Hand-over after the visit to the rehabilitation clinic

The clinic needs an unpowered trunk and leg brace: a walking-assist exoskeleton for adults whose legs no longer hold them. A helper dresses the wearer, who then practises standing and stepping between parallel bars, with a hoist or crutches at hand. They expect 120 a year, each made to a tracing.

**Standard wearer**
- 1,750 mm tall, up to 100 kg.
- Joint heights: hip 888, knee 481, ankle 83 mm.
- Knee centres 256 mm apart, ankle centres 362 mm.
- Girths: upper thigh 455, above the knee 390, calf 340 mm.
- Clothed trunk about 295 x 205 mm. Foot 266 mm long, ankle bones 74 mm across.

**What it must do**
- Hold the legs straight for standing, free the hips alone for stepping, and free hips and knees for sitting.
- Hold 60 N m at the hip, 100 at the knee and 80 at the ankle, per leg. Hold 50 N m sideways at each hip, which is a 70 kg wearer on one leg without help.
- Let hips and knees bend at least 95 degrees, and the hip go 12 degrees back.
- Hold the foot at a set angle, up to 12 degrees either way.
- Show at a glance whether a joint is held. A knock must not free it.
- One helper, no tools, ten minutes to put on. Helpers change often.

**Limits**
- Under 6 kg, and under 2.3 kg a leg.
- Fits between bars 600 mm apart.
- Sweat and daily disinfectant; the trunk padding must come off for washing.
- ISO 22523.
- Some clinics add their own inner hip joint. It needs a dovetail groove 20 mm wide at the bottom, 12 mm at the mouth and 8 mm deep, with a 4 mm hole for its cross pin. Each inner thigh must accept it.

**Money and maker**
Works cost 2,600 euros. Tooling may add 20 euros a brace, paid off in the first year. The maker is an orthotic workshop with a small machine shop and no moulding or forging of its own.

# The design

## What the wearer's weight does to the frame

The skeleton carries most of the weight. The brace stops the joints from folding, so its bars work in bending. Per leg I design for 60 N m at the hip, 100 at the knee and 80 at the ankle, and for 50 N m sideways at the hip. The sideways case turns out to be the hardest.

Tooling may cost 120 x 20 = 2,400 euros in all. That has to pay for drill jigs, bending forms, a last and the broaches for the rings, and leaves nothing for a forging die or injection mould.

## Two bars a leg, one hinge at the hip

| Choice | Taken | Weighed against it | Why that loses |
|---|---|---|---|
| Leg frame | a bar on each side | one outer bar, 20 x 5 mm | 100 N m gives 310 MPa at a screw hole. The upper cuff's 345 N, 78 mm to one side, adds 27 N m of twist. Together up to about 450 MPa against a yield of 500, which leaves too little |
| Hip hinge | one, with a 5 mm blade | the knee's 3 mm blade | 50 N m / (26 x 3²/6) = 1,280 MPa; the steel yields at 600 |
| Lock | a ring dropped over the joint | a sprung bail behind the knee | a chair edge can trip the bail |
| Ankle | two adjustable stops | a fixed ankle | the angle could not be reset |
| Heel cup | sheet drawn hot over the last | injection moulding | the mould alone would use up the tooling money |

The inner thigh bar must end below the groin, short of the hip's axis. The outer hip hinge therefore works alone and is a size larger than the knee's.

## Sideways at the hip

- Blade, 26 x 5 mm: 50,000 / (26 x 5²/6) = 462 MPa, against 600 for the toughened steel. Its roots have a 3 mm radius, because stress gathers there.
- Bar at its screw hole, 20 x 7 mm: 50,000 / (14.4 x 7²/6) = 425 MPa, against 500. A 5 mm bar would see 833 MPa.
- Hip bar at its lowest rivet: if the lower thigh cuff takes the whole load, 50 / 0.290 = 172 N, the moment grows to 172 x 0.491 = 85 N m up there. 85,000 / (15.9 x 7²/6) = 655 MPa, past the 500.

The outer thigh bar is therefore 7 mm thick at the hip and tapers to 5 mm toward the knee. Each hip bar is riveted four times along a 72 mm ear of the pelvic band. At 60 N m an outer rivet takes 60,000 x 27 / 1,620 = 1.0 kN.

## Rings that can be seen and felt

Each hinge is a fork with a tongue between its cheeks. The tongue's nose reaches past the pivot, and a rectangular ring slides down over fork and nose. A knee hinge carries 50 N m, so its ring takes 50 / 0.022 = 2.3 kN; the single hip ring takes 60 / 0.022 = 2.7 kN.

A ball plunger in the ring's thumb tab clicks into a dimple when the ring is home, and into another when it is lifted 26 mm. Between the dimples the ball hangs free in a groove, so a released ring falls onto the nose, and over it as the joint comes straight. A screw head ends its upward travel.

At the knee the nose lies on the slot's root, which stops the knee from bending backward. At the hip the nose is cut at a flatter angle, which leaves 15 degrees of extension for stepping.

The pivots run in 8 mm bronze bushes whose flanges take the thrust.

## The leaning shank

The ankles stand wider than the knees, so the shank bars are cranked while all pivots stay level. The inner bar's steepest part leans 26 degrees, which turns some of its 50 N m into twist: 45 N m of bending and 22 N m of twist, at most about 300 MPa together.

## Setting the ankle

At each ankle joint a steel stirrup stands between the cheeks of an aluminium housing. One M6 screw in front of the pivot and one behind it bear on the stirrup's shoulders, 22 mm out: 40 / 0.022 = 1.8 kN each. They stand upright within the joint's 12 mm thickness, so they add nothing to the width. One run in and the other backed off sets the foot up to 15 degrees either way. The pivot heads are 89 mm apart, which clears the ankle bones by 7.5 mm a side.

The stirrup is riveted under an 8 mm foot plate that ends just ahead of the ball of the foot. At the front rivets the moment is 80 x 112/142 = 63 N m, or 63,000 / (81 x 8²/6) = 73 MPa. The plate is solid there and pocketed from below elsewhere; just ahead of these rivets its ribs see about 100 MPa.

## Laying a limp leg in

The cuffs are open in front, and the shoe's upper parts over the instep, so nothing has to be threaded on. Cuffs are coloured red, orange and green from the top, to give new helpers an order. Leg and foot straps close by hook and loop, the belt by a buckle.

The knee pad takes 100/0.290 + 100/0.398 = 596 N, or about 170 N in each of four strap ends on the pad, and 200 N where they slope to the hinges. Their loops go round the hinges, and collars hold them clear of the rings. For sitting the two inner straps are opened and the pad folds aside on its outer tapes.

Rivets under liners and insoles are flush on the wearer's side.

## Materials and processes at 120 a year

| Pieces | Material | Process and what it asks |
|---|---|---|
| Shank, inner thigh and hip bars | aluminium 7075-T6 | flat bar, bent and jig-drilled; wide bends, seated ends milled to fit |
| Outer thigh bar | aluminium 7075-T6 | sawn, milled to its taper |
| Pelvic and cuff bands | aluminium 7075-T6 | laser-cut flat, rolled, countersunk |
| Ankle housings, foot plates, inner mounts | aluminium 7075-T6 | milled; rounded pocket corners |
| Forks, tongues, rings | stainless steel 420 | milled, toughened; tongue and fork bores ground, ring windows broached |
| Pivots | stainless steel 420 | turned, toughened, ground |
| Stirrups | stainless steel 420 | laser-cut, bent, bush seats ground in line |
| Bushes; loop collars | phosphor bronze; stainless steel 303 | turned in one chucking |
| Back stiffener, heel cups | ABS | hot formed; the cup has 5 degrees of draft |
| Cuffs, straps, knee pads | leather | cut flat, shaped round a form |
| Liners, insoles, fillers; outsoles | foam; rubber | cut from sheet |
| Belt cover, webbing, tapes, uppers | fabric | cut; uppers drawn over a last |

Aluminium is anodised, in its own colour on bars, bands and ankle housings, and the hinge steel is stainless, against sweat and disinfectant. Shank and thigh bars, orange and green cuffs and foot pieces fit either leg, which saves jigs and forms.

Bought parts are screws, rivets, washers, ball plungers, stop screws and nuts, the 50 mm buckle, binding tape and cable ties.

There are no cables. A removable 8 mm plastic tube is tied to the right thigh; it carries no load.

## Building and servicing it

1. Assemble the hinges, each with its ring, plunger and bushes.
2. Rivet stirrup, plate and heel cup; add the sole and ankle housings; last the upper.
3. Rivet the bands between the bars, then bond in the soft layers.
4. Screw foot, shank, knee hinges, thigh and hip hinge together; fit the knee pad.
5. Rivet the hip bars and stiffener to the pelvic band, join the legs, bond the hook tapes into the stiffener, press in the back liner and wrap the belt round.
6. Set the ankle stops, tighten their lock nuts and proof-load every lock. The other screws get thread locker as they are driven.

The belt pad is to be held to the band by hook and loop, so that it comes off with its cover and strap; that tape isn't in the model yet. The back liner is loop-faced foam and peels off two 25 mm hook tapes; bonded, it could only be wiped. The tapes are 2 mm thick, and the pelvic band and hip bars are bent wider by as much on each side, which keeps both the 5 mm of foam and the width inside. Hinges unscrew from the bars.

## Check against the brief

| Target | Verdict |
|---|---|
| Hip 60, knee 100, ankle 80 N m | to be tested by proof load; the pieces worked out above for these moments stay below their yield |
| 50 N m sideways | not shown: 462 of 600 MPa nominal in the blade, but the roots of blade and slot are estimated to pass 600 locally, and the hip bar can reach 655 of 500 at its lowest rivet. How cuffs and belt share the load has to be worked out and hinge and bar thickened to suit, then tested at this limit load |
| Wearer to 100 kg | missed for one who stands alone on one leg: he would need 71 N m sideways, which gives 655 MPa in the blade, 604 in the bar at its screw hole and up to 930 at the hip bar's lowest rivet, past their yields of 600 and 500. With hoist, helper or crutches, to be tested with the locks. The hip hinges and the bars screwed to them must be thickened to bear that as a limit load, roots included, and be fatigue-tested at the load of a supported step; this adds mass |
| Standard wearer's sizes | met at the joints, which stand at the given heights and centres; the trunk is 298 mm wide and 208 deep inside, the cuffs about 454, 392 and 341 mm round, the shoe 276 mm long |
| Stand, step, sit | met: all six rings down; hip rings up; all six up, with the knee straps open |
| Bend 95 degrees, hip 12 back | met: 110 and 15 |
| Sweat and disinfectant | to be tested, above all on the leather, which soaks up disinfectant and may need a sealed surface. Ball plungers, stop screws and the ankle straps' rivets are bought in stainless steel too, because plated or blackened steel would rust where its coat wears through. The stop screws' tips press with about 210 MPa while the foot is level, which stainless bears; at other angles they bear on an edge, and that pressure must be worked out |
| Ankle 12 degrees either way | met: 15 |
| Lock visible, safe from knocks | visible by the ring's place; missed for knocks: the plunger holds with only 4 to 9 N, and a bump under the thumb tab can lift the ring. Each ring needs a sprung catch that blocks its way up until a thumb presses it, and that closes only at the last push home, so that a released ring still falls over the nose; its form, its spring and its room on the hinge have to be worked out |
| Under 6 kg, leg under 2.3 kg | missed: I budgeted 5.4 kg, but the pieces add up to an estimated 6.2 kg, 2.4 kg a leg. Foot plate, stirrup and cuff bands must be lightened by more than 0.1 kg a leg, plus whatever the hips and the ring catches gain, and their strength worked out again |
| Between bars 600 mm apart | met: 486 mm over the ankles, about 526 with the tube |
| On in ten minutes, no tools | no tools needed; time to be tested |
| Washable trunk padding | met for the back liner, which peels off its hook tapes; pad and cover come off together only once hook tape is added between pad and band |
| Inner hip joint | met in the sizes given: a dovetail receiver on each inner thigh bar, 20 mm wide at the bottom, 12 at the mouth and 8 deep, with a 4 mm pin hole. Its flanks stand at 60 degrees; the clinic has yet to say whether its joint's do |
| ISO 22523 | to be tested |
| 2,600 euros, 20 for tooling | not costed: hours, material, bought parts and tooling have to be added up before release; served by bars and lower cuffs shared between the legs, sheet and bar stock, and no moulds |

The heavy hip parts buy sideways strength with mass, and the brace stays over its weight limit until other pieces are lightened. The hip has no sideways hinge, and unaided stepping would load its roots past their yield even at 70 kg, so that has to wait for the thicker hips. Sitting takes six rings, four straps and two pads, which is slow.

The model below has neither the thicker hips, nor the ring catches, nor the belt pad's tape, nor the lighter foot plates, stirrups and cuff bands that I call for in the table. I will not release the brace until the stronger hips and the ring catches are in and tested, because without them a wearer could fall.

design.py (build123d, millimetres) builds the pieces and their assembly, and ends with product, the parts list, where each made piece names the folder of its shop programs. Its other words: bodies: what moves as one, the first standing still; joins: how the copies of a body hold; joints: a tree, each at 0 in the pose drawn; flexible: thin and springy; stops: copies that meet at the end of a range; followers: pushed along until they touch; cables: drawn only; order: each copy with the way it comes from, and how far; show: about six seconds of the product at work; stands: false if it is held, hung or bolted down; mounted: what a wall, door or bench holds; set: formed after fitting; slings: cloth or cord fast to two bodies; limbs: a latch, tab or flap that bends as part of its piece; yearly: how many are made in a year; spec: the ratings, loads, sizes and flows of such a product. Part 1 of 3:

FILE: design.py
"""Trunk and leg brace: two double-upright long leg braces on a pelvic band, with ring locks at hip and knee and two-way ankle stops.

It is passive. Dropped rings hold hips and knees straight for standing; the hip rings are lifted for stepping. For sitting all six are lifted,
the knee straps opened and the knee pads folded aside.
"""
import math
from collections import defaultdict, namedtuple
from functools import cache

from build123d import *


# ---- Axes. The wearer faces -y; the left leg is at +x.
ANKLE_Z, SHANK, THIGH = 83, 398, 407
KNEE_Z = ANKLE_Z + SHANK
HIP_Z = KNEE_Z + THIGH
KNEE_X, KNEE_HALF = 128, 65  # middle of the knee, and from there to the inside of each upright
ANKLE_X, ANKLE_HALF = 181, 53  # 89 between the pivots' heads, for ankle bones 74 across
OUTER_X, INNER_X = KNEE_X + KNEE_HALF, KNEE_X - KNEE_HALF
SPLAY = 9  # the shank leans out by this angle
FLEXION, EXTENSION, ANKLE_SWING = 110, 15, 15

# ---- Uprights
BAR_W, BAR_T, BAR_EDGE, BAR_BEND = 20, 5, 1.5, 32
BAR_RUN = 9  # from a seat to the first corner of its bar
HIP_BAR_T, HIP_BAR_BEND, HIP_BAR_RUN = 7, 45, 12  # above and below the hip one bar carries the leg alone
THIGH_TAPER = (648, 778)  # between these heights the outer thigh upright grows from the knee's thickness to the hip's
SEAT_LEN, SEAT_HOLES, SEAT_PLAY, SEAT_CORNER, SEAT_FLOOR = 34, (8, 26), 0.1, 3, 5  # a bar's seat in a hinge, holes from the bar's end
BAR_END_W, BAR_END_LEN, BAR_RUN_OUT = BAR_W - SEAT_PLAY, SEAT_LEN + 1, 5  # a seated end is milled to fit, and the cut runs out in this radius
M4, M5, M6, M5_CLEAR, M4_CLEAR = 4, 5, 6, 5.5, 4.5
RIVET_D, RIVET_HOLE, RIVET_HEAD, RIVET_DOME = 4, 4.1, 7, 2.4
RIVET_SINK, SHELL_SINK = 7.5, 6.5  # countersinks in metal and in thin plastic: every rivet under a liner or the insole lies flush
BURR_D, BURR_T, BURR_BORE = 12, 1, 4.3  # ISO 7093 M4, under a rivet's head on a strap
BUTTON_D = 9.5  # head of ISO 7380 M5

# ---- Ring-lock hinge: X runs up the leg from the pivot, Z away from the body
HINGE_W, HINGE_T, HEAD_R, HEAD_BLEND, HEAD_T = 26, 10, 14, 10, 12
BLADE_T, SLOT_W = 3, 4.4
ROOT, ROOT_SLANT = 30, 25  # the slot's root, square from the pivot, is the extension stop
NOSE_TIP, NOSE_RELIEF = 1.5, 1  # the rounded corners lead the ring on; the heel is eased, so that the stop bears far from the pivot
FORK_SEAT, TONGUE_SEAT = 51, 24  # from the pivot to the end of the bar
# Two sizes of hinge: thickness under the ring and at the head, blade, bar, from the pivot to the tongue's bar, and radius at the blade's root.
# The knee's work in pairs. The hip's is alone, and bears the whole sideways moment
Lock = namedtuple("Lock", "thick head blade bar seat root")
KNEE, HIP = Lock(HINGE_T, HEAD_T, BLADE_T, BAR_T, TONGUE_SEAT, 0), Lock(14, 15, 5, HIP_BAR_T, 26, 3)
BLADE_ROOM = (SLOT_W - BLADE_T) / 2  # from a blade to each cheek
RING_AT, RING_H, RING_LONG, RING_WALL, RING_CORNER, RING_PLAY, RING_RELIEF = 16, 12, 34, 2.5, 3, 0.25, 2
RING_LIFT = FORK_SEAT + SEAT_HOLES[0] - BUTTON_D / 2 - RING_AT - RING_H
RING_TOP = RING_AT + RING_LIFT + RING_H
# A ball plunger in the ring's thumb tab clicks into one dimple of the fork when the ring is home, and into another when it is lifted.
# Between them it hangs free in a groove, so that a released ring falls onto the nose, and over it as the joint comes straight
THUMB_W, DETENT_AT, DETENT_LEN, DETENT_BALL, DETENT_STROKE = 10, 4, 9, 2.5, 0.8
DIMPLE_D, RUNWAY_W, RUNWAY_DEEP, DIMPLE_STEP = 2.4, 2.6, 1.25, 2.8
DIMPLES = (RING_AT + DETENT_AT, RING_AT + DETENT_AT + RING_LIFT)
RUNWAY = (DIMPLES[0] + DIMPLE_STEP, DIMPLES[1] - DIMPLE_STEP)
PIVOT_BORE, PIVOT_D, PIVOT_SHORT, PIVOT_HEAD_D, PIVOT_HEAD_T = 8, 7.92, 0.05, 14, 1.5  # pressing takes 0.04 of the play out of the bush
PIVOT_KEY, PIVOT_KEY_DEEP = 5, 2.5
Flanged = namedtuple("Flanged", "flange thick d long bore")
BUSH_SEAT, BUSH = 10, Flanged(18, 0.6, 10.04, 1.45, PIVOT_BORE)  # one from each side of a blade; the flanges take the thrust
HIP_BUSH = BUSH._replace(long=2.45)  # a pair fills the hip's thicker blade, and bears the push of its extension stop
CAP_D, CAP_T, CAP_BORE = 15, 1, 5.3  # ISO 7093 M5
LEAD_IN = 0.3

# ---- Two-way ankle joint, in the hinge's axes
NECK_W, SPANNER_ROOM, TOWER_WALL = 28, 8, 5  # a 10 mm socket goes over each lock nut
STOP_Y = NECK_W / 2 + SPANNER_ROOM
WING = STOP_Y + TOWER_WALL
TOWER_W, TOWER_FOOT, TOWER_TOP, ANKLE_ROOF, ANKLE_SEAT = 2 * WING, -6, 21, 11, 28
STOP_TIP_D, STOP_TIP, STOP_LEN, STOP_NOSE, STOP_KEY = 4, 3, 30, 0.3, 3  # ISO 4028 M6 x 30
CHANNEL_D, CHANNEL_END, THREAD_END, TOWER_POINT = 5, -4.5, -3, -15
# To set the foot at full swing, one screw is backed off and the other run in by so much
STOP_BACK, STOP_IN = ((STOP_Y + edge * (STOP_TIP_D / 2 - STOP_NOSE)) * math.tan(math.radians(ANKLE_SWING)) for edge in (1, -1))
LOCK_NUT = (M6, 10, 3)  # ISO 4035 M6: thread, flats, height
STIRRUP_HALF = ANKLE_HALF + BAR_T - HEAD_T / 2 - BLADE_T / 2
STIRRUP_BEND, STIRRUP_NECK, STIRRUP_FLARE, WING_H, HUMP_R = 6, 24, 32, 9, 10
STIRRUP_FRONT, STIRRUP_REAR, STIRRUP_PAD, STIRRUP_WAIST, STIRRUP_BLEND = -38, 20, 26, 20, 12  # a long pad at each side takes the moment into the foot plate
STIRRUP_WINDOW, STIRRUP_WINDOW_AT = 16, (2, 28)  # lightens the wide foot of each leg
SOLE_RIVETS = [(side * x, y) for x, y in ((36, -30), (34, -9), (33, 12)) for side in (-1, 1)]

# ---- Foot piece, about the point under the ankle; 276 long inside. Last: height, toe, heel, half width at toe and heel, fullness
LAST = [(4, -206, 72, 57, 39, 2.6), (16, -205, 71, 56, 38, 2.6), (26, -204, 70, 55, 38, 2.6), (35, -200, 69, 53, 38, 2.6),
        (43, -189, 68, 50, 38, 2.6), (51, -166, 66, 47, 37, 2.5), (61, -132, 64, 44, 36, 2.4), (72, -97, 62, 42, 35, 2.3),
        (84, -69, 60, 40, 34, 2.2), (97, -55, 58, 39, 33, 2.2), (113, -49, 57, 38, 32, 2.2)]
UPPER_T, TOPLINE, WELT = 1.5, 101, 1
TOE_SEAM, OPENING = -165, 0.4  # over the instep the quarters part and fold outward, to lay the foot in; at the heel and the toe cap they are flat-seamed
MARGIN = 14  # of the upper, lasted under the insole and cemented to the foot plate
SOLE_T, FOOT_PLATE_T, INSOLE_T, FILLER_GAP, PLATE_TOE = 3, 8, 4, 0.5, -142  # the plate ends just ahead of the ball of the foot
# The plate is solid at the front rivets, where the forefoot bends it most, and ribbed from below elsewhere. Pockets of one side, and of the middle
PLATE_DECK, PLATE_CORNER = 2, 6
SIDE_POCKETS = ([(5, -44), (2, -138), (41, -138), (41, -110), (28, -44)], [(6, 26), (31, 26), (23, 54), (6, 63)])
ARCH_POCKET = [(-24, -20), (24, -20), (24, 15), (-24, 15)]
# A stiff cup round the heel, behind the stirrup. Its floor lies in a rebate under the plate, and the quarters line it
COUNTER_T, COUNTER_FRONT, COUNTER_H, COUNTER_BEND, COUNTER_RIVETS = 2, STIRRUP_REAR, 70, 2, ((0, 32), (0, 58))
COUNTER_DRAFT = 5  # it comes off its form at this angle to the floor, and is trimmed square to that
FOOT_Z = SOLE_T + BLADE_T
LASTING_Z = FOOT_Z + FOOT_PLATE_T
INSOLE_Z = LASTING_Z + UPPER_T
# A strap over the foot, in its tilted plane; lap: how far past the crown the hook tape and the strap's tip reach
Arch = namedtuple("Arch", "y z tilt width half drop shoulder crown shoulder_r crown_r lap")
INSTEP = Arch(-125, 63, 17, 38, 50, 42, 6, 4, 35, 90, (40, 24))
ANKLE_STRAP = Arch(-66, 88, 42, 25, 44, 88, 5, 5, 35, 50, (30, 58))
FOOT_STRAP_T, ANKLE_RIVET, ANKLE_FLARE = 2, 76, (66, 48)  # down from the crown: the rivet in the stirrup, and the step out to it
ANCHOR_Y, ANCHOR_W, ANCHOR_TOP = -116, 50, 37  # doubled webbing under the foot plate, which the instep strap pulls on

# ---- Cuffs: half width over the band, height, rise toward the outside, how far past the front the strap reaches, and width of the rear band
Cuff = namedtuple("Cuff", "half height rise reach band")
RED, ORANGE, GREEN = Cuff(75, 58, 27, 50, 36), Cuff(KNEE_HALF, 54, 0, 18, 32), Cuff(57, 54, 0, 22, 32)
RED_Z, ORANGE_Z, GREEN_Z = 771, 598, 367  # green: where it meets the outer upright
CUFF_FLAT, CUFF_BACK, CUFF_GAP, CUFF_OPEN = 12, 10, 2, 55  # flat under the upright, flat at the back, the opening and its angle
BAND_T, BAND_TAB, BAND_EDGE, TAB_RIVET = 3, 28, 2 * RIVET_D, 16
LEATHER_T, CUFF_T, LINER_T, LINER_RIM, WEBBING_T, LOOP_T = 2, 1.5, 4, 2, 1.5, 1
TAB_T = LOOP_T + 2 * LEATHER_T - 0.1  # lining, strap and patch as their rivet presses them
STRAP_W, STRAP_TIP, LOOP_TIP, STRAP_PATCH, TAPE_W, CORNER = 38, 15, 10, 36, 32, 4  # a woven loop lining runs through each strap's rivet, and closes on 22 square cm of hook tape or more

# ---- Knee pad. Each strap and tape ends in a sewn loop round a hinge, held clear of the ring by a collar under the seat's far screw
LOOP_AT, LOOP_W = (FORK_SEAT + SEAT_HOLES[1], -TONGUE_SEAT - SEAT_HOLES[1]), 20
COLLAR = Flanged(14, 1.5, 8, 2.5, M5_CLEAR)
PAD_Z, PAD_Y, PAD_R, PAD_SPAN, PAD_H, PAD_CORNER, PAD_EYE = KNEE_Z + sum(LOOP_AT) / 2, -22, 58, 50, 112, 14, (24, 18)
PAD_STRAP_AT, PAD_STRAP_W, PAD_TAPE_W, PAD_TAB = 39, 25, 24, 56
PAD_STRAP_RISE = (LOOP_AT[0] - LOOP_AT[1]) / 2 - PAD_STRAP_AT
PAD_SLOPE, PAD_EASE, PAD_RETURN, PAD_OPEN = (-50, -15), 10, 12, 90
PAD_ASIDE, PAD_FOLD = 170, (KNEE_HALF + BAR_T, -22)  # the pad is sewn to both tapes, and folds out on them ahead of the outer hinge
GUARD_T = COLLAR.long - WEBBING_T  # leather over the upper tape's loop

MOUNT_Z, MOUNT_W, MOUNT_T, MOUNT_HEAD, MOUNT_LEN, MOUNT_TAIL_W, MOUNT_TAIL_T, MOUNT_TAIL_R = 747, 30, 24, 34, 88, 22, 5, 7
MOUNT_HOLES, MOUNT_GROOVE, MOUNT_GROOVE_DEEP, MOUNT_GROOVE_LEN = (44, 58), 12, 8, 26
DOVETAIL_D, DOVETAIL_ANGLE, LOCK_PIN_D, LOCK_PIN_AT = 20, 60, 4, 8  # the joint's slide drops to the closed end, and its pin goes across
POCKET_AT, POCKET_LEN, POCKET_W, POCKET_DEEP = 15, 24, 16, 13  # at the back, over a rivet's head

# ---- Trunk
BELT_Z, BELT_H, BELT_T, BELT_PAD_T, BELT_PAD_H = 1116, 143, 1.5, 8, 123
WAIST_X, WAIST_Y, WAIST_R = 163, 111, 95  # over the pelvic band
FLAP_X, FLAP_STEP, FLAP_R, BELT_END_R, BINDING_T, BINDING_W = -52, 4.5, 70, 20, 1, 7
PELVIC_W, PELVIC_T, PELVIC_EAR, PELVIC_BLEND, PELVIC_HOLES = 40, 5, 72, 6, (-27, -9, 9, 27)  # each hip bar is riveted along a tall ear
STIFFENER_H, STIFFENER_T, BACK_LINER_T, STIFFENER_RIVETS = 115, 2, 5, (0.15, 0.42, 0.58, 0.85)
BACK_HOOK_W, BACK_HOOK_T, BACK_HOOK_AT = 25, 2, 40  # hook tapes above and below the rivets, which the loop-faced back liner peels off
BELT_STRAP_W, KEEPER_W, KEEPER_H, KEEPER_FOOT, KEEPER_X, KEEPER_ANGLE = 50, 20, 76, 6, 56, 20
HOOK_PATCH = (60, 90)  # grips the looped back of the cover's flap while the buckle is closed
BUCKLE_X, BUCKLE_W, BUCKLE_H, BUCKLE_SOCKET, BUCKLE_PLUG = 5, 57, 10, 51, 27  # side-release buckle for 50 webbing
BUCKLE_BAR, BUCKLE_SLOT, BUCKLE_WALL, BUCKLE_MOUTH = 5, 4.6, 1.8, 9
BUCKLE_DEEP = BUCKLE_SOCKET - 1.6 * BUCKLE_BAR - BUCKLE_SLOT
BELT_SEAM, BELT_TAIL = 1.5 * BELT_STRAP_W, 190  # the box-stitched lap behind the socket, and the free end past the plug

# ---- The white tube on the right thigh: removable, carries no load
TUBE_D, TIE_W, TIE_T, TIE_BITE, TIE_Z = 8, 4.8, 1.2, 0.4, 637


# ======== Courses: every bar, band and strap follows straights and arcs, and its lift is measured toward their right-hand side
Run = namedtuple("Run", "at heading length curve")
Strip = namedtuple("Strip", "course start end lift thick")


def way(angle):
    return Vector(math.cos(angle), math.sin(angle))


def polar(radius, angle, centre=(0, 0)):
    """A point so many degrees round from the front, toward +x."""
    return Vector(*centre) + way(math.radians(angle - 90)) * radius


def arc_corner(radius, start, end, centre):
    """The corner of a course that follows an arc between two such angles."""
    at = polar(radius / math.cos(math.radians(end - start) / 2), (start + end) / 2, centre)
    return at.X, at.Y, radius


def course(*corners):
    """Runs through corners (x, y) and (x, y, radius)."""
    points = [Vector(*c[:2]) for c in corners]
    headings = [math.atan2((b - a).Y, (b - a).X) for a, b in zip(points, points[1:])]
    runs, at = [], points[0]
    for corner, point, heading, onward in zip(corners[1:], points[1:], headings, headings[1:] + headings[-1:]):
        turn, radius = (onward - heading + math.pi) % math.tau - math.pi, corner[2] if len(corner) > 2 else 0
        tangent = radius * math.tan(abs(turn) / 2)
        straight = (point - at).dot(way(heading)) - tangent
        assert straight > -1e-6, f"no room for the bend at {corner}"
        if straight > 1e-6:
            runs.append(Run(at, heading, straight, 0))
        if radius:
            arc = Run(point - way(heading) * tangent, heading, radius * abs(turn), math.copysign(1 / radius, turn))
            if runs and math.isclose(runs[-1].curve, arc.curve):
                runs[-1] = runs[-1]._replace(length=runs[-1].length + arc.length)
            else:
                runs.append(arc)
        at = point + way(onward) * tangent
    return tuple(runs)


def length(runs):
    return sum(run.length for run in runs)


def spot(runs, s, lift=0.0, z=0.0):
    """The plane at s along a course and lift to its right: x onward, y up, z outward."""
    for run in runs[:-1]:
        if s <= run.length:
            break
        s -= run.length
    else:
        run = runs[-1]
    turn = s * run.curve
    at = run.at + way(run.heading + turn / 2) * (2 * math.sin(turn / 2) / run.curve if run.curve else s)
    out = way(run.heading + turn - math.pi / 2)
    return Plane(at + out * lift + Vector(0, 0, z), x_dir=way(run.heading + turn), z_dir=out)


def spans(strip):
    """The stretch of each run that a strip covers: from, to, curvature."""
    s, out = 0, []
    for run in strip.course:
        a, b = max(s, strip.start), min(s + run.length, strip.end)
        if b - a > 1e-6:
            out.append((a, b, run.curve))
        s += run.length
    return out


def side_line(strip, lift):
    with BuildLine() as line:
        for a, b, curve in spans(strip):
            start, middle, end = (spot(strip.course, s, lift).origin for s in (a, (a + b) / 2, b))
            ThreePointArc(start, middle, end) if curve else Line(start, end)
    return line.line


def plan(strip):
    """A strip seen on edge."""
    lifts = (strip.lift, strip.lift + strip.thick)
    with BuildSketch() as sketch:
        with BuildLine():
            for lift in lifts:
                add(side_line(strip, lift))
            for s in (strip.start, strip.end):
                Line(*(spot(strip.course, s, lift).origin for lift in lifts))
        make_face()
    return sketch.sketch


def inside(plane):
    """The same place, facing the wearer."""
    return Plane(plane.origin, x_dir=plane.x_dir, z_dir=-plane.z_dir)


def whole(runs, thick, lift=0):
    return Strip(runs, 0, length(runs), lift, thick)


def end_edges(edges, strip, s):
    """The two short edges at one end of a strip."""
    middle = spot(strip.course, s, strip.lift + strip.thick / 2).origin
    return [e for e in edges if math.hypot((e.center() - middle).X, (e.center() - middle).Y) < 0.01 and e.length < strip.thick + 0.5]


def ribbon(strip, width, corners=(CORNER, CORNER)):
    """A strip of that width with rounded corners."""
    with BuildPart() as part:
        extrude(plan(strip), width / 2, dir=(0, 0, 1), both=True)
        for s, radius in zip((strip.start, strip.end), corners):
            if radius:
                fillet(end_edges(part.edges(), strip, s), radius)
    return part.part


def slanted_slab(height, slope):
    with BuildPart() as slab:
        with BuildSketch(Plane.XZ):
            Polygon(*[(x * WAIST_X, slope * x * WAIST_X + z * height / 2) for x, z in ((-1, -1), (1, -1), (1, 1), (-1, 1))], align=None)
        extrude(amount=WAIST_X, both=True)
    return slab.part


def slanted_ribbon(strip, width, corners, slope):
    """A strip that rises toward +x, its edges still square to its faces."""
    slab, trim = slanted_slab(width, slope), 0.6
    walls = [Face.extrude(Pos(0, 0, -WAIST_X) * edge, (0, 0, 2 * WAIST_X)) for edge in side_line(strip, strip.lift).edges()]
    skin = Shell([face for wall in walls for face in (wall & slab).faces()])
    with BuildPart() as part:
        add(Solid.thicken(skin, -strip.thick))
        for s, inward, radius in zip((strip.start, strip.end), (1, -1), corners):
            if radius:
                end = spot(strip.course, s, strip.lift, slope * spot(strip.course, s, strip.lift).origin.X)
                with BuildSketch(end) as nib:
                    Rectangle(2 * radius + trim, 2 * width)
                    with BuildSketch(mode=Mode.SUBTRACT) as kept:
                        rise, near, far, half = slope * end.x_dir.X, -inward * trim / 2, inward * width, width / 2 + trim
                        Polygon(*[(x, rise * x + y) for x, y in ((near, -half), (far, -half), (far, half), (near, half))][::inward], align=None)
                        fillet(kept.vertices().group_by(Axis.X)[0 if inward > 0 else -1], radius)
                extrude(amount=2 * strip.thick + radius / 2, both=True, mode=Mode.SUBTRACT)
    return part.part


def other_hand(piece, about=Plane.YZ):
    with BuildPart() as part:
        add(piece)
        mirror(about=about, mode=Mode.REPLACE)
    return part.part


# ======== Hinges
def seat_plan(bar_end, toward):
    """The channel that takes a bar, open at the end of the seat."""
    with BuildSketch() as sketch:
        with Locations((bar_end + toward * SEAT_LEN / 2, 0)):
            RectangleRounded(SEAT_LEN + 2 * SEAT_CORNER, BAR_W, SEAT_CORNER)
    return sketch.sketch


def seat_holes(bar_end, toward):
    return [(bar_end + toward * hole, 0) for hole in SEAT_HOLES]


def root_x(y, slant=ROOT_SLANT):
    return (ROOT + y * math.sin(math.radians(slant))) / math.cos(math.radians(slant))


def shank_plan(bottom, top):
    """The round head on a hinge half that runs from bottom to top."""
    with BuildSketch() as sketch:
        Circle(HEAD_R)
        with Locations(((bottom + top) / 2, 0)):
            Rectangle(top - bottom, HINGE_W)
        fillet([v for v in sketch.vertices() if math.isclose(abs(v.Y), HINGE_W / 2) and math.isclose(math.hypot(v.X, v.Y), HEAD_R)], HEAD_BLEND)
    return sketch.sketch


def bore_rims(part, diameter):
    return [e for e in part.edges().filter_by(GeomType.CIRCLE) if math.isclose(e.radius, diameter / 2) and math.hypot(e.arc_center.X, e.arc_center.Y) < 0.01]


def fork_plan():
    return shank_plan(0, FORK_SEAT + SEAT_LEN)


def seat_back(size):
    """What comes off the side toward the body, to leave the seat's floor."""
    return size.thick - size.bar - SEAT_FLOOR


def shoulder(size):
    """From the pivot to the blade's root, which meets the fork at full flexion."""
    foot = size.root and size.root - math.sqrt(size.root**2 - (size.root - BLADE_ROOM) ** 2)
    return HINGE_W / 2 / math.tan(math.radians(90 - FLEXION / 2)) + foot


def rebate(wall, floor, up, radius):
    """All that lies beyond X = wall and above Z = floor (below, if up is -1), with a radius in the corner."""
    with BuildPart() as room:
        with BuildSketch(Plane.XZ) as section:
            with Locations((wall, floor)):
                Rectangle(3 * ROOT, HINGE_W, align=(Align.MIN, Align.MIN if up > 0 else Align.MAX))
            if radius:
                fillet(section.vertices().sort_by_distance((wall, floor))[0], radius)
        extrude(amount=HINGE_W, both=True)
    return room.part


@cache
def fork(size):
    with BuildPart() as part:
        extrude(fork_plan(), size.head)
        add(rebate(RING_AT, size.thick, 1, 0), mode=Mode.SUBTRACT)  # the ring drops onto this step
        if seat_back(size):
            add(rebate(RING_TOP, seat_back(size), -1, size.root), mode=Mode.SUBTRACT)
        with BuildSketch(Plane.XY.offset(size.thick / 2)):
            Polygon((-HINGE_W, -HINGE_W), (root_x(-HINGE_W), -HINGE_W), (root_x(HINGE_W), HINGE_W), (-HINGE_W, HINGE_W), align=None)
        extrude(amount=size.blade / 2 + BLADE_ROOM, both=True, mode=Mode.SUBTRACT)
        extrude(Pos(0, 0, size.thick) * seat_plan(FORK_SEAT, 1), -size.bar, mode=Mode.SUBTRACT)
        Hole(PIVOT_BORE / 2)
        with Locations(*seat_holes(FORK_SEAT, 1)):
            Hole(M5 / 2)
        chamfer([e for e in bore_rims(part, PIVOT_BORE) if not 0.01 < e.arc_center.Z < size.head - 0.01], LEAD_IN)
        with Locations(*[(x, 0, size.thick) for x in DIMPLES]):
            Cone(0, DIMPLE_D / 2, DIMPLE_D / 2, align=(Align.CENTER, Align.CENTER, Align.MAX), mode=Mode.SUBTRACT)
        with BuildSketch(Plane.XY.offset(size.thick)):
            with Locations((sum(RUNWAY) / 2, 0)):
                SlotCenterToCenter(RUNWAY[1] - RUNWAY[0], RUNWAY_W)
        extrude(amount=-RUNWAY_DEEP, taper=45, mode=Mode.SUBTRACT)
    return part.part


def make_right_hand_fork():
    return fork(KNEE)


def make_left_hand_fork():
    return other_hand(fork(KNEE), Plane.XZ)


def make_right_hip_fork():
    return fork(HIP)


def make_left_hip_fork():
    return other_hand(fork(HIP), Plane.XZ)


def tongue_plan(size, slant):
    """The nose is cut off at slant; on the hip it leans less than the root, which leaves room to extend."""
    with BuildSketch() as sketch:
        add(shank_plan(-size.seat - SEAT_LEN, 2 * ROOT))
        heel = root_x(-HINGE_W / 2, slant) - NOSE_RELIEF
        Polygon((heel, -HINGE_W / 2), (heel, -HINGE_W), (3 * ROOT, -HINGE_W), (3 * ROOT, HINGE_W), (root_x(HINGE_W, slant), HINGE_W), (root_x(0, slant), 0), align=None, mode=Mode.SUBTRACT)
        fillet([v for v in sketch.vertices() if v.X > RING_AT and math.isclose(abs(v.Y), HINGE_W / 2)], NOSE_TIP)
    return sketch.sketch


@cache
def tongue(size, slant):
    with BuildPart() as part:
        extrude(Pos(0, 0, seat_back(size)) * tongue_plan(size, slant), SEAT_FLOOR + size.bar)
        for up in (1, -1):
            add(rebate(-shoulder(size), (size.thick + up * size.blade) / 2, up, size.root), mode=Mode.SUBTRACT)
        extrude(Pos(0, 0, size.thick) * seat_plan(-size.seat, -1), -size.bar, mode=Mode.SUBTRACT)
        Hole(BUSH_SEAT / 2)
        with Locations(*seat_holes(-size.seat, -1)):
            Hole(M5 / 2)
        chamfer(bore_rims(part, BUSH_SEAT), LEAD_IN)
    return part.part


def make_right_hand_knee_tongue():
    return tongue(KNEE, ROOT_SLANT)


def make_left_hand_knee_tongue():
    return other_hand(make_right_hand_knee_tongue(), Plane.XZ)


def make_right_hip_tongue():
    return tongue(HIP, ROOT_SLANT - EXTENSION)


def make_left_hip_tongue():
    return other_hand(make_right_hip_tongue(), Plane.XZ)


def window(size):
    return HINGE_W + RING_PLAY, size.thick + RING_PLAY


def ring_reliefs(size):
    return [tuple(side * (across - RING_RELIEF / math.sqrt(2)) / 2 for side, across in zip(sides, window(size))) for sides in ((1, 1), (-1, 1), (-1, -1), (1, -1))]


def thumb_y(size):
    return window(size)[1] / 2 + DETENT_LEN


def ring_plan(size):
    with BuildSketch() as sketch:
        Rectangle(RING_LONG, size.thick + 2 * RING_WALL)
        Rectangle(THUMB_W, thumb_y(size), align=(Align.CENTER, Align.MIN))
        fillet(sketch.vertices(), RING_CORNER)
    return sketch.sketch


def lock_ring(size):
    with BuildPart() as ring:
        with BuildSketch():
            add(ring_plan(size))
            Rectangle(*window(size), mode=Mode.SUBTRACT)
        extrude(amount=RING_H)
        chamfer([e for face in ring.faces().filter_by(Axis.Z) for e in face.edges()], LEAD_IN)
        with Locations(*ring_reliefs(size)):  # they round the window's corners
            Hole(RING_RELIEF / 2)
        with Locations(Plane((0, thumb_y(size), DETENT_AT), z_dir=(0, 1, 0))):
            Hole(M4 / 2, thumb_y(size))
    return ring.part


def make_lock_ring():
    return lock_ring(KNEE)


def make_hip_ring():
    return lock_ring(HIP)


def pivot(size):
    with BuildPart() as pin:
        Cylinder(PIVOT_D / 2, size.head - PIVOT_SHORT, align=(Align.CENTER, Align.CENTER, Align.MIN))
        Cylinder(PIVOT_HEAD_D / 2, PIVOT_HEAD_T, align=(Align.CENTER, Align.CENTER, Align.MAX))
        rims = pin.edges().filter_by(GeomType.CIRCLE).sort_by(Axis.Z)
        chamfer([rims[0], rims[-1]], LEAD_IN)
        Hole(M5 / 2)
        with BuildSketch(Plane.XY.offset(-PIVOT_HEAD_T)):
            RegularPolygon(PIVOT_KEY / 2, 6, major_radius=False)
        extrude(amount=PIVOT_KEY_DEEP, mode=Mode.SUBTRACT)
    return pin.part


def make_pivot():
    return pivot(KNEE)


def make_hip_pivot():
    return pivot(HIP)


def flanged(size):
    """A sleeve that points to -Z from under its flange."""
    with BuildPart() as sleeve:
        Cylinder(size.flange / 2, size.thick, align=(Align.CENTER, Align.CENTER, Align.MIN))
        Cylinder(size.d / 2, size.long, align=(Align.CENTER, Align.CENTER, Align.MAX))
        rims = sleeve.edges().filter_by(GeomType.CIRCLE).sort_by(Axis.Z)
        chamfer([rims[0], rims[-1]], LEAD_IN)
        Hole(size.bore / 2)
    return sleeve.part


def make_bush():
    return flanged(BUSH)


def make_hip_bush():
    return flanged(HIP_BUSH)


def make_loop_collar():
    return flanged(COLLAR)


def washer(outside, bore, thick):
    with BuildPart() as part:
        with BuildSketch():
            Circle(outside / 2)
            Circle(bore / 2, mode=Mode.SUBTRACT)
        extrude(amount=thick)
    return part.part


def housing_plan():
    top = ANKLE_SEAT + SEAT_LEN
    with BuildSketch() as sketch:
        with BuildLine():
            Polyline((top, 0), (top, NECK_W / 2), (TOWER_TOP, NECK_W / 2), (TOWER_TOP, TOWER_W / 2), (TOWER_FOOT, TOWER_W / 2), (TOWER_POINT, 0))
            mirror(about=Plane.XZ)
        make_face()
        fillet(sketch.vertices().group_by(Axis.X)[1], HEAD_BLEND)
        fillet(sketch.vertices().sort_by(Axis.X)[0], HEAD_R)
    return sketch.sketch


def make_ankle_housing():
    with BuildPart() as housing:
        extrude(housing_plan(), HEAD_T, dir=(0, 0, 1))
        with Locations((ANKLE_ROOF, 0, HEAD_T / 2)):
            Box(TOWER_W, 2 * TOWER_W, SLOT_W, align=(Align.MAX, Align.CENTER, Align.CENTER), mode=Mode.SUBTRACT)
        extrude(Pos(0, 0, HEAD_T) * seat_plan(ANKLE_SEAT, 1), -BAR_T, mode=Mode.SUBTRACT)
        Hole(PIVOT_BORE / 2)
        with Locations(*seat_holes(ANKLE_SEAT, 1)):
            Hole(M5 / 2)
        for diameter, end in ((CHANNEL_D, CHANNEL_END), (M6, THREAD_END)):
            with BuildSketch(Plane.YZ.offset(end)):
                with Locations((-STOP_Y, HEAD_T / 2), (STOP_Y, HEAD_T / 2)):
                    Circle(diameter / 2)
            extrude(amount=TOWER_TOP - end, mode=Mode.SUBTRACT)
        chamfer([e for e in bore_rims(housing, PIVOT_BORE) if not 0.01 < e.arc_center.Z < HEAD_T - 0.01], LEAD_IN)
    return housing.part


# ======== Uprights, drawn in the front view: X outward, Y up, from the pivot at their lower end
Bar = namedtuple("Bar", "strip holes")  # holes: (distance along the bar, diameter, tapped)
LEAN = way(math.radians(SPLAY))  # across the green cuff
ALONG = way(math.radians(SPLAY + 90))
KNEE_CORNER = KNEE_Z - TONGUE_SEAT - SEAT_LEN - BAR_RUN
GREEN_OUTER = Vector(OUTER_X + (KNEE_CORNER - GREEN_Z) * math.tan(math.radians(SPLAY)), GREEN_Z)
GREEN_AT = GREEN_OUTER - LEAN * GREEN.half
RED_X = OUTER_X - RED.half


def bar(corners, side, origin, holes, thick=BAR_T, bend=BAR_BEND):
    """corners: of the face toward the body, going up; side: 1 if the bar lies outward of it; holes: (height, diameter, tapped)."""
    points = [Vector(*c) - Vector(*origin) for c in corners]
    turns = [(b - a).cross(c - b).Z for a, b, c in zip(points, points[1:], points[2:])]
    bends = [(p.X, p.Y, bend - math.copysign(thick / 2, side * turn)) for p, turn in zip(points[1:], turns)]
    runs = course(tuple(points[0])[:2], *bends, tuple(points[-1])[:2])

    def along(z):
        return next(length(runs[:k]) + (z - run.at.Y) / math.sin(run.heading) for k, run in reversed(list(enumerate(runs))) if run.at.Y <= z)

    return Bar(whole(runs, thick, min(0, side * thick)), [(along(z - origin[1]), d, tapped) for z, d, tapped in holes])


def end_holes(z, toward):
    return [(z + toward * hole, M5_CLEAR, False) for hole in SEAT_HOLES]


def band_rivets(cuff):
    return BAND_EDGE - cuff.band / 2, cuff.band / 2 - BAND_EDGE


def band_holes(cuff, z, lean=1):
    return [(z + at * lean, RIVET_HOLE, False) for at in band_rivets(cuff)]


def shank_bar(side):
    low, high, foot, knee = ANKLE_Z + ANKLE_SEAT, KNEE_Z - TONGUE_SEAT, ANKLE_X + side * ANKLE_HALF, KNEE_X + side * KNEE_HALF
    cuff = GREEN_AT + LEAN * side * GREEN.half
    if side > 0:
        corners = [(foot, KNEE_CORNER - (foot - knee) / math.tan(math.radians(SPLAY)))]
    else:
        corners = [(foot, low + SEAT_LEN + BAR_RUN), *(tuple(cuff + ALONG * at)[:2] for at in (-GREEN.height / 2, GREEN.band / 2 + CORNER))]
    return bar([(foot, low), *corners, (knee, KNEE_CORNER), (knee, high)], side, (foot, ANKLE_Z), end_holes(low, 1) + band_holes(GREEN, cuff.Y, ALONG.Y) + end_holes(high, -1))


THIGH_LOW, THIGH_HIGH, HIP_LOW = KNEE_Z + FORK_SEAT, HIP_Z - HIP.seat, HIP_Z + FORK_SEAT
RED_INNER_X, RED_INNER_Z = RED_X - RED.half, RED_Z - RED.rise
OUTER_SHANK, INNER_SHANK = shank_bar(1), shank_bar(-1)
OUTER_THIGH = bar([(OUTER_X, THIGH_LOW), (OUTER_X, THIGH_HIGH)], 1, (OUTER_X, KNEE_Z),
                  end_holes(THIGH_LOW, 1) + band_holes(ORANGE, ORANGE_Z) + band_holes(RED, RED_Z + RED.rise) + end_holes(THIGH_HIGH, -1), HIP_BAR_T)
INNER_THIGH = bar([(INNER_X, THIGH_LOW), (INNER_X, ORANGE_Z + ORANGE.height / 2), (RED_INNER_X, MOUNT_Z - MOUNT_HOLES[-1] - 2 * BAR_RUN), (RED_INNER_X, RED_INNER_Z + RED.band / 2)], -1, (INNER_X, KNEE_Z),
                  end_holes(THIGH_LOW, 1) + band_holes(ORANGE, ORANGE_Z) + [(MOUNT_Z - at, M4, True) for at in MOUNT_HOLES] + band_holes(RED, RED_INNER_Z))
HIP_BAR = bar([(OUTER_X, HIP_LOW), (OUTER_X, HIP_LOW + SEAT_LEN + HIP_BAR_RUN), (WAIST_X, BELT_Z - BELT_H / 2 - BINDING_W), (WAIST_X, BELT_Z + PELVIC_EAR / 2)], 1, (OUTER_X, HIP_Z),
              end_holes(HIP_LOW, 1) + [(BELT_Z + at, RIVET_HOLE, False) for at in PELVIC_HOLES], HIP_BAR_T, HIP_BAR_BEND)


def end_cuts(shape):
    """What comes off both edges of each end that goes into a seat."""
    strip = shape.strip
    ends = [s for s, (_, diameter, _) in ((0, shape.holes[0]), (length(strip.course), shape.holes[-1])) if diameter == M5_CLEAR]
    with BuildPart() as cuts:
        with BuildSketch(*[spot(strip.course, s, strip.lift + strip.thick / 2) for s in ends]):
            with GridLocations(0, BAR_END_W + 2 * BAR_RUN_OUT, 1, 2):
                SlotCenterToCenter(2 * BAR_END_LEN, 2 * BAR_RUN_OUT)
        extrude(amount=strip.thick, both=True)
    return cuts.part


def upright(shape):
    strip = shape.strip
    middle = strip.lift + strip.thick / 2
    with BuildPart() as part:
        with BuildSketch(spot(strip.course, 0, middle) * Rot(0, 90, 0)):
            RectangleRounded(strip.thick, BAR_W, BAR_EDGE)
        sweep(path=side_line(strip, middle))
        for s, diameter, _ in shape.holes:
            with Locations(spot(strip.course, s, middle)):
                Hole(diameter / 2, strip.thick)
        add(end_cuts(shape), mode=Mode.SUBTRACT)
    return part.part


def make_outer_shank_upright():
    return upright(OUTER_SHANK)


def make_inner_shank_upright():
    return upright(INNER_SHANK)


def make_outer_thigh_upright():
    with BuildPart() as part:
        for z, thick in zip((THIGH_LOW, *THIGH_TAPER, THIGH_HIGH), (BAR_T, BAR_T, HIP_BAR_T, HIP_BAR_T)):
            with BuildSketch(Plane.XZ.offset(KNEE_Z - z)):
                RectangleRounded(thick, BAR_W, BAR_EDGE, align=(Align.MIN, Align.CENTER))
        loft(ruled=True)
        for s, diameter, _ in OUTER_THIGH.holes:
            with Locations(spot(OUTER_THIGH.strip.course, s)):
                Hole(diameter / 2)
        add(end_cuts(OUTER_THIGH), mode=Mode.SUBTRACT)
    return part.part


def make_inner_thigh_upright():
    return upright(INNER_THIGH)


def make_hip_bar():
    with BuildPart() as part:
        add(upright(HIP_BAR))
        with Locations(*[spot(HIP_BAR.strip.course, s, HIP_BAR_T) for s, diameter, _ in HIP_BAR.holes if diameter == RIVET_HOLE]):
            CounterSinkHole(RIVET_HOLE / 2, RIVET_SINK / 2, HIP_BAR_T, 90)
    return part.part


GROOVE_FLOOR, GROOVE_END = MOUNT_T - MOUNT_GROOVE_DEEP, MOUNT_GROOVE / 2 - MOUNT_GROOVE_LEN
LOCK_PIN = (-LOCK_PIN_AT, MOUNT_W / 2, MOUNT_T - MOUNT_GROOVE_DEEP / 2)


def mount_plan():
    with BuildSketch() as sketch:
        with Locations((-MOUNT_HEAD / 2, 0)):
            Rectangle(MOUNT_HEAD, MOUNT_W)
        with Locations((-MOUNT_LEN / 2, 0)):
            Rectangle(MOUNT_LEN, MOUNT_TAIL_W)
        fillet([v for v in sketch.vertices() if abs(v.Y) > MOUNT_TAIL_W / 2 + 1], NOSE_TIP / 2)
        fillet([v for v in sketch.vertices() if math.isclose(v.X, -MOUNT_HEAD) and math.isclose(abs(v.Y), MOUNT_TAIL_W / 2)], SEAT_CORNER)
        fillet(sketch.vertices().group_by(Axis.X)[0], MOUNT_TAIL_R)
    return sketch.sketch


def groove_plan(width):
    with BuildSketch() as sketch:
        SlotCenterToCenter(-2 * GROOVE_END, width)
    return sketch.sketch


def make_inner_mount():
    with BuildPart() as mount:
        extrude(mount_plan(), MOUNT_T)
        with Locations((-MOUNT_HEAD, 0, MOUNT_TAIL_T)):
            Box(MOUNT_LEN, MOUNT_W, MOUNT_T, align=(Align.MAX, Align.CENTER, Align.MIN), mode=Mode.SUBTRACT)
        extrude(Pos(0, 0, GROOVE_FLOOR) * groove_plan(MOUNT_GROOVE), MOUNT_GROOVE_DEEP, mode=Mode.SUBTRACT)
        extrude(Pos(0, 0, GROOVE_FLOOR) * groove_plan(DOVETAIL_D), MOUNT_GROOVE_DEEP, taper=90 - DOVETAIL_ANGLE, mode=Mode.SUBTRACT)
        with Locations(Plane(LOCK_PIN, z_dir=(0, 1, 0))):
            Hole(LOCK_PIN_D / 2)
        with Locations(*[(-at, 0) for at in MOUNT_HOLES]):
            Hole(M4_CLEAR / 2)
        with BuildSketch():
            with Locations((-POCKET_AT, 0)):
                SlotOverall(POCKET_LEN, POCKET_W)
        extrude(amount=POCKET_DEEP, mode=Mode.SUBTRACT)
    return mount.part


# ======== Cuffs, about their own middle; the strap is riveted on at +X
Layers = namedtuple("Layers", "band cuff liner loop strap patch tape rivets tab")


@cache
def layers(cuff):
    r = cuff.half
    front, back, rear_r = -r - CUFF_FLAT, r + CUFF_FLAT - CUFF_BACK, r - CUFF_BACK
    runs = course((-r, 0), (-r, front, r), (r, front, r), (r, back, rear_r), (-r, back, rear_r), (-r, front, r), (r, front, r), (r, 0))
    degree = math.radians(r)
    ahead = CUFF_FLAT + 90 * degree
    outer = ahead + 90 * degree + CUFF_FLAT
    lap = outer + 2 * CUFF_FLAT + math.pi * rear_r + 2 * CUFF_BACK
    opening = ahead + CUFF_OPEN * degree
    round_from, round_to = opening + CUFF_GAP / 2, opening + lap - CUFF_GAP / 2
    tip, root = ahead - cuff.reach * degree, outer - CUFF_FLAT
    return Layers(band=Strip(runs, root - BAND_TAB, lap + CUFF_FLAT, -BAND_T, BAND_T),
                  cuff=Strip(runs, round_from, round_to, -BAND_T - CUFF_T, CUFF_T),
                  liner=Strip(runs, round_from, round_to, -BAND_T - CUFF_T - LINER_T, LINER_T),
                  loop=Strip(runs, tip + LINER_RIM, root, 0, LOOP_T),
                  strap=Strip(runs, tip, root, LOOP_T, LEATHER_T),
                  patch=Strip(runs, root - STRAP_PATCH, root, LOOP_T + LEATHER_T, LEATHER_T),
                  tape=Strip(runs, CUFF_FLAT + CUFF_GAP, opening - 2 * CUFF_GAP, -BAND_T, BAND_T),
                  rivets=[(s, at) for s in (outer, lap) for at in band_rivets(cuff)], tab=(root - TAB_RIVET, 0))


def cuff_spot(cuff, s, at, lift=0):
    runs = layers(cuff).band.course
    return spot(runs, s, lift, at + cuff.rise * spot(runs, s).origin.X / cuff.half)


def cuff_layer(cuff, strip, width, corners=(CORNER, CORNER), holes=()):
    with BuildPart() as part:
        add(slanted_ribbon(strip, width, corners, cuff.rise / (cuff.half + strip.lift)) if cuff.rise else ribbon(strip, width, corners))
        for s, at in holes:
            with Locations(cuff_spot(cuff, s, at, strip.lift)):
                Hole(RIVET_HOLE / 2, 2 * strip.thick)
    return part.part


def band_blank(cuff):
    return cuff_layer(cuff, layers(cuff).band, cuff.band)


def band_sinks(cuff):
    return [inside(cuff_spot(cuff, s, at, -BAND_T)) for s, at in (*layers(cuff).rivets, layers(cuff).tab)]


@cache
def rear_band(cuff):
    with BuildPart() as band:
        add(band_blank(cuff))
        with Locations(*band_sinks(cuff)):
            CounterSinkHole(RIVET_HOLE / 2, RIVET_SINK / 2, 2 * BAND_T, 90)
    return band.part


@cache
def leather_cuff(cuff):
    return cuff_layer(cuff, layers(cuff).cuff, cuff.height, (0, 0))


@cache
def cuff_liner(cuff):
    return cuff_layer(cuff, layers(cuff).liner, cuff.height + 2 * LINER_RIM, (0, 0))


@cache
def cuff_strap(cuff):
    return cuff_layer(cuff, layers(cuff).strap, STRAP_W, (STRAP_TIP, 0), [layers(cuff).tab])


@cache
def loop_lining(cuff):
    return cuff_layer(cuff, layers(cuff).loop, STRAP_W - 2 * LOOP_T, (LOOP_TIP, 0), [layers(cuff).tab])


@cache
def strap_patch(cuff):
    """It doubles the strap under its rivet."""
    return cuff_layer(cuff, layers(cuff).patch, STRAP_W - 2 * LOOP_T, (CORNER, 0), [layers(cuff).tab])


@cache
def hook_tape(cuff):
    return cuff_layer(cuff, layers(cuff).tape, TAPE_W, (0, 0))


def make_left_red_band():
    return rear_band(RED)


def make_left_red_cuff():
    return leather_cuff(RED)


def make_left_red_liner():
    return cuff_liner(RED)


def make_left_red_strap():
    return cuff_strap(RED)


def make_left_red_loop():
    return loop_lining(RED)


def make_left_red_patch():
    return strap_patch(RED)


def make_left_red_tape():
    return hook_tape(RED)


def make_right_red_band():
    return other_hand(rear_band(RED))


def make_right_red_cuff():
    return other_hand(leather_cuff(RED))


def make_right_red_liner():
    return other_hand(cuff_liner(RED))


def make_right_red_strap():
    return other_hand(cuff_strap(RED))


def make_right_red_loop():
    return other_hand(loop_lining(RED))


def make_right_red_patch():
    return other_hand(strap_patch(RED))


def make_right_red_tape():
    return other_hand(hook_tape(RED))


def make_orange_band():
    return rear_band(ORANGE)


def make_orange_cuff():
    return leather_cuff(ORANGE)


def make_orange_liner():
    return cuff_liner(ORANGE)


def make_orange_strap():
    return cuff_strap(ORANGE)


def make_orange_loop():
    return loop_lining(ORANGE)


def make_orange_patch():
    return strap_patch(ORANGE)


def make_orange_tape():
    return hook_tape(ORANGE)


def make_green_band():
    return rear_band(GREEN)


def make_green_cuff():
    return leather_cuff(GREEN)


def make_green_liner():
    return cuff_liner(GREEN)


def make_green_strap():
    return cuff_strap(GREEN)


def make_green_loop():
    return loop_lining(GREEN)


def make_green_patch():
    return strap_patch(GREEN)


def make_green_tape():
    return hook_tape(GREEN)


# ======== Knee pad, about the middle of the knee
def pad_corner(radius, start, end):
    """The start and the corner of an arc about the pad's centre."""
    return [tuple(polar(radius, start, (0, PAD_Y)))[:2], arc_corner(radius, start, end, (0, PAD_Y))]


PAD_COURSE = course(*pad_corner(PAD_R, -PAD_SPAN, PAD_SPAN), tuple(polar(PAD_R, PAD_SPAN, (0, PAD_Y)))[:2])
KNEE_PAD, KNEE_LINER = whole(PAD_COURSE, LEATHER_T, -LEATHER_T), whole(PAD_COURSE, LINER_T, -LEATHER_T - LINER_T)


def knee_strip(radius, start, thick):
    """Across the pad, round the hinge's seat, and back onto itself."""
    inside, outside = KNEE_HALF - BAR_T, KNEE_HALF + BAR_T
    turn = (outside - inside) / 2
    edge = Vector(outside, -(HINGE_W + turn) / 2)
    reach = edge - Vector(0, PAD_Y)
    leaves = math.degrees(math.atan2(reach.X, -reach.Y) - math.acos(radius / reach.length))
    span = way(math.radians(leaves))
    meets = edge - span * ((outside - inside) / span.X) + Vector(0, 0.2)
    tail = meets - span * PAD_RETURN
    return whole(course(*pad_corner(radius, start, leaves), (edge.X, edge.Y, turn), (outside, HINGE_W / 2 + turn, turn), (inside, HINGE_W / 2 + turn, turn),
                        (meets.X, meets.Y, turn), (tail.X, tail.Y)), thick)


KNEE_TAPE = knee_strip(PAD_R, -PAD_SPAN + CORNER, WEBBING_T)
KNEE_LOOP = whole(PAD_COURSE, LOOP_T, WEBBING_T)
KNEE_STRAP = knee_strip(PAD_R + WEBBING_T + LOOP_T, -PAD_TAB, LEATHER_T)
KNEE_GUARD = Strip(KNEE_TAPE.course, length(KNEE_TAPE.course[:2]), length(KNEE_TAPE.course[:5]), WEBBING_T, GUARD_T)


def make_knee_pad():
    with BuildPart() as pad:
        add(ribbon(KNEE_PAD, PAD_H, (PAD_CORNER, PAD_CORNER)))
        for reach in (PAD_R / 2, PAD_R + LEATHER_T):  # the eye, cut square to the leather
            with BuildSketch(Plane.XZ.offset(reach - PAD_Y)):
                Ellipse(PAD_EYE[0] * reach / math.sqrt(PAD_R**2 - PAD_EYE[0] ** 2), PAD_EYE[1])
        loft(ruled=True, mode=Mode.SUBTRACT)
    return pad.part


def make_knee_liner():
    return ribbon(KNEE_LINER, PAD_H + 2 * LINER_RIM, (PAD_CORNER, PAD_CORNER))


def make_knee_loop():
    return ribbon(KNEE_LOOP, PAD_TAPE_W, (PAD_TAPE_W / 3,) * 2)


def make_loop_guard():
    with BuildPart() as guard:
        add(ribbon(KNEE_GUARD, LOOP_W, (0, 0)))
        with Locations(Plane.YZ.offset(KNEE_HALF + BAR_T)):
            Hole(COLLAR.d / 2, BAR_T)
    return guard.part

def sloped(strip, width, rise, tip):
    with BuildPart() as strap:
        extrude(plan(strip), PAD_H / 2, dir=(0, 0, 1), both=True)
        with BuildSketch(Plane.YZ) as side:
            middle = [(-PAD_H, 0, width), (PAD_SLOPE[0], 0, width), (PAD_SLOPE[1], rise, LOOP_W), (PAD_H, rise, LOOP_W)]
            Polygon(*[(y, z - w / 2) for y, z, w in middle], *[(y, z + w / 2) for y, z, w in reversed(middle)], align=None)
            fillet([v for v in side.vertices() if abs(v.X) < PAD_H], PAD_EASE)
        extrude(amount=2 * KNEE_HALF, both=True, mode=Mode.INTERSECT)
        if tip:
            fillet(end_edges(strap.edges(), strip, 0), tip)
        with Locations(Plane((KNEE_HALF + BAR_T, 0, rise), z_dir=(1, 0, 0))):
            Cylinder(COLLAR.d / 2, BAR_T, mode=Mode.SUBTRACT)
    return strap.part


def make_rising_knee_tape():
    return sloped(KNEE_TAPE, PAD_TAPE_W, PAD_STRAP_RISE, 0)


def make_falling_knee_tape():
    return sloped(KNEE_TAPE, PAD_TAPE_W, -PAD_STRAP_RISE, 0)


def make_rising_knee_strap():
    return sloped(KNEE_STRAP, PAD_STRAP_W, PAD_STRAP_RISE, PAD_STRAP_W / 2 - 1)


def make_falling_knee_strap():
    return sloped(KNEE_STRAP, PAD_STRAP_W, -PAD_STRAP_RISE, PAD_STRAP_W / 2 - 1)


# ======== Foot piece, about the point on the floor under the ankle
def last_line(z, toe, heel, toe_half, heel_half, fullness, grow=0):
    points = []
    for k in range(8, 40):
        c, s = math.cos(k * math.tau / 32), math.sin(k * math.tau / 32)
        r = (abs(c) ** fullness + abs(s) ** fullness) ** (-1 / fullness)
        back = (1 + r * c) / 2
        points.append((-r * s * (toe_half + (heel_half - toe_half) * back + grow), toe - grow + (heel - toe + 2 * grow) * back, z))
    return Face(Wire([Edge.make_spline(points, periodic=True, parameters=list(range(33)))]))


def sole_line(grow):
    return last_line(0, *LAST[1][1:], grow)


@cache
def last(grow=0):
    with BuildPart() as form:
        loft([last_line(*row, grow) for row in LAST])
    return form.part


@cache
def upper():
    """The whole upper as it lies on the last, with its margin turned under."""
    with BuildPart() as skin:
        thicken(last().faces().sort_by(SortBy.AREA)[-1], UPPER_T)
        with Locations((0, 0, LASTING_Z)):
            Box(SHANK, 2 * SHANK, TOPLINE - LASTING_Z, align=(Align.CENTER, Align.CENTER, Align.MIN), mode=Mode.INTERSECT)
        extrude(Pos(0, 0, LASTING_Z) * (sole_line(UPPER_T / 2) - sole_line(-MARGIN)), UPPER_T, dir=(0, 0, 1))
        fillet(skin.faces().sort_by(Axis.Z)[0].outer_wire().edges(), UPPER_T)
    return skin.part


def upper_panel(*corners):
    """What lies within that outline, seen from above."""
    with BuildPart() as panel:
        add(upper())
        with BuildSketch():
            Polygon(*corners, align=None)
        extrude(amount=SHANK, dir=(0, 0, 1), mode=Mode.INTERSECT)
    return panel.part


@cache
def make_left_quarter():
    return upper_panel((OPENING / 2, TOE_SEAM), (SHANK, TOE_SEAM), (SHANK, SHANK), (0, SHANK), (0, 0), (OPENING / 2, 0))


def make_right_quarter():
    return other_hand(make_left_quarter())


def make_toe_cap():
    return upper_panel((-SHANK, -SHANK), (SHANK, -SHANK), (SHANK, TOE_SEAM), (-SHANK, TOE_SEAM))


def heel_form(wall):
    """The heel of the finished shoe with the plate under it, so much larger all round."""
    with BuildPart() as form:
        add(last(UPPER_T + wall))
        with Locations((0, 0, FOOT_Z + COUNTER_T - wall)):
            Box(SHANK, SHANK, SHANK, align=(Align.CENTER, Align.MIN, Align.MIN), mode=Mode.INTERSECT)
        fillet(form.faces().sort_by(Axis.Z)[0].edges().filter_by(GeomType.LINE, reverse=True), COUNTER_BEND + wall)
    return form.part


def make_heel_counter():
    with BuildPart() as counter:
        add(heel_form(COUNTER_T))
        with Locations(Pos(0, COUNTER_FRONT, FOOT_Z) * Rot(-COUNTER_DRAFT, 0, 0)):
            Box(SHANK, SHANK, COUNTER_H, align=(Align.CENTER, Align.MIN, Align.MIN), mode=Mode.INTERSECT)
        add(heel_form(0), mode=Mode.SUBTRACT)
        with Locations(*[Pos(x, y, FOOT_Z) * Rot(180, 0, 0) for x, y in COUNTER_RIVETS]):
            CounterSinkHole(RIVET_HOLE / 2, SHELL_SINK / 2, 2 * COUNTER_T, 90)
    return counter.part


def sole_layer(grow, thick, front=-SHANK, rear=SHANK):
    with BuildPart() as layer:
        with BuildSketch():
            add(sole_line(grow))
            with Locations((0, (front + rear) / 2)):
                Rectangle(SHANK, rear - front, mode=Mode.INTERSECT)
        extrude(amount=thick, dir=(0, 0, 1))
    return layer.part


def make_outsole():
    return sole_layer(WELT, SOLE_T)


def foot_plate_plan():
    with BuildSketch() as sketch:
        add(sole_line(WELT))
        with Locations((0, PLATE_TOE)):
            Rectangle(2 * (STIRRUP_HALF - STIRRUP_BEND), SHANK, align=(Align.CENTER, Align.MIN), mode=Mode.INTERSECT)  # clear of the stirrup's bends
        fillet(sketch.vertices().group_by(Axis.Y)[0], CORNER)
    return sketch.sketch


PLATE_POCKETS = [*([(side * x, y) for x, y in corners[::side]] for corners in SIDE_POCKETS for side in (1, -1)), ARCH_POCKET]


def pocket_plan(corners):
    with BuildSketch() as sketch:
        Polygon(*corners, align=None)
        fillet(sketch.vertices(), PLATE_CORNER)
    return sketch.sketch


def make_foot_plate():
    with BuildPart() as plate:
        extrude(foot_plate_plan(), FOOT_PLATE_T, dir=(0, 0, 1))
        with Locations((0, COUNTER_FRONT - FILLER_GAP)):
            Box(SHANK, SHANK, COUNTER_T, align=(Align.CENTER, Align.MIN, Align.MIN), mode=Mode.SUBTRACT)
        for corners in PLATE_POCKETS:
            extrude(pocket_plan(corners), FOOT_PLATE_T - PLATE_DECK, dir=(0, 0, 1), mode=Mode.SUBTRACT)
        with Locations(*[(x, y, FOOT_PLATE_T) for x, y in (*SOLE_RIVETS, *COUNTER_RIVETS)]):
            CounterSinkHole(RIVET_HOLE / 2, RIVET_SINK / 2, counter_sink_angle=90)
    return plate.part


def make_insole():
    return sole_layer(-FILLER_GAP, INSOLE_T)


def make_insole_filler():  # inside the upper's margin
    return sole_layer(-MARGIN - FILLER_GAP, UPPER_T)


def make_toe_filler():
    return sole_layer(WELT, FOOT_PLATE_T, rear=PLATE_TOE)


def make_toe_underlay():
    return sole_layer(WELT, BLADE_T, rear=PLATE_TOE)


def sole_plate_plan():
    """The stirrup from below: a pad at each side, and a waist between them."""
    middle, far = (STIRRUP_FRONT + STIRRUP_REAR) / 2, STIRRUP_HALF + STIRRUP_PAD
    with BuildSketch() as sketch:
        with BuildLine():
            Polyline((0, middle - STIRRUP_WAIST / 2), (STIRRUP_PAD, middle - STIRRUP_WAIST / 2), (STIRRUP_PAD, STIRRUP_FRONT), (far, STIRRUP_FRONT),
                     (far, STIRRUP_REAR), (STIRRUP_PAD, STIRRUP_REAR), (STIRRUP_PAD, middle + STIRRUP_WAIST / 2), (0, middle + STIRRUP_WAIST / 2))
            mirror(about=Plane.YZ)
        make_face()
        fillet([v for v in sketch.vertices() if 1 < abs(v.X) < far - 1], STIRRUP_BEND)
    return sketch.sketch


def filler(end):
    """The midsole before or behind the stirrup."""
    with BuildPart() as part:
        add(sole_layer(WELT, BLADE_T, ANCHOR_Y + ANCHOR_W / 2 + FILLER_GAP))
        with BuildSketch():
            add(sole_plate_plan())
            offset(amount=FILLER_GAP)
        extrude(amount=BLADE_T, dir=(0, 0, 1), mode=Mode.SUBTRACT)
        add(part.solids().sort_by(Axis.Y)[end], mode=Mode.REPLACE)
    return part.part


def make_sole_filler():
    return filler(0)


def make_heel_filler():
    return filler(-1)


def stirrup_leg_plan():
    """From the side, about the pivot; the stop screws stand on the wings."""
    foot, neck = SOLE_T - ANKLE_Z, STIRRUP_NECK / 2
    knuckle = foot + 3 * STIRRUP_BEND
    with BuildSketch() as sketch:
        Polygon((WING, 0), (-WING, 0), (-WING, -WING_H), (-neck, -2 * WING_H), (-neck, -STIRRUP_FLARE), (STIRRUP_FRONT, knuckle), (STIRRUP_FRONT, foot),
                (STIRRUP_REAR, foot), (STIRRUP_REAR, knuckle), (neck, -STIRRUP_FLARE), (neck, -2 * WING_H), (WING, -WING_H), align=None)
        Circle(HUMP_R)
        fillet([v for v in sketch.vertices() if foot + 1 < v.Y < -1 - WING_H and v.Y < -2 * WING_H - 1], STIRRUP_BLEND)
        fillet([v for v in sketch.vertices() if -2 * WING_H - 1 < v.Y < -1], STIRRUP_BEND)
        fillet([v for v in sketch.vertices() if abs(v.Y) < 0.01], NOSE_TIP)
    return sketch.sketch


def arch_plane(a):
    return Pos(0, a.y, a.z) * Rot(90 + a.tilt, 0, 0)


STIRRUP = whole(course((-STIRRUP_HALF, ANKLE_Z + HUMP_R), (-STIRRUP_HALF, FOOT_Z, STIRRUP_BEND), (STIRRUP_HALF, FOOT_Z, STIRRUP_BEND), (STIRRUP_HALF, ANKLE_Z + HUMP_R)), BLADE_T)
STRAP_EYE = (arch_plane(ANKLE_STRAP) * Pos(0, -ANKLE_RIVET)).position
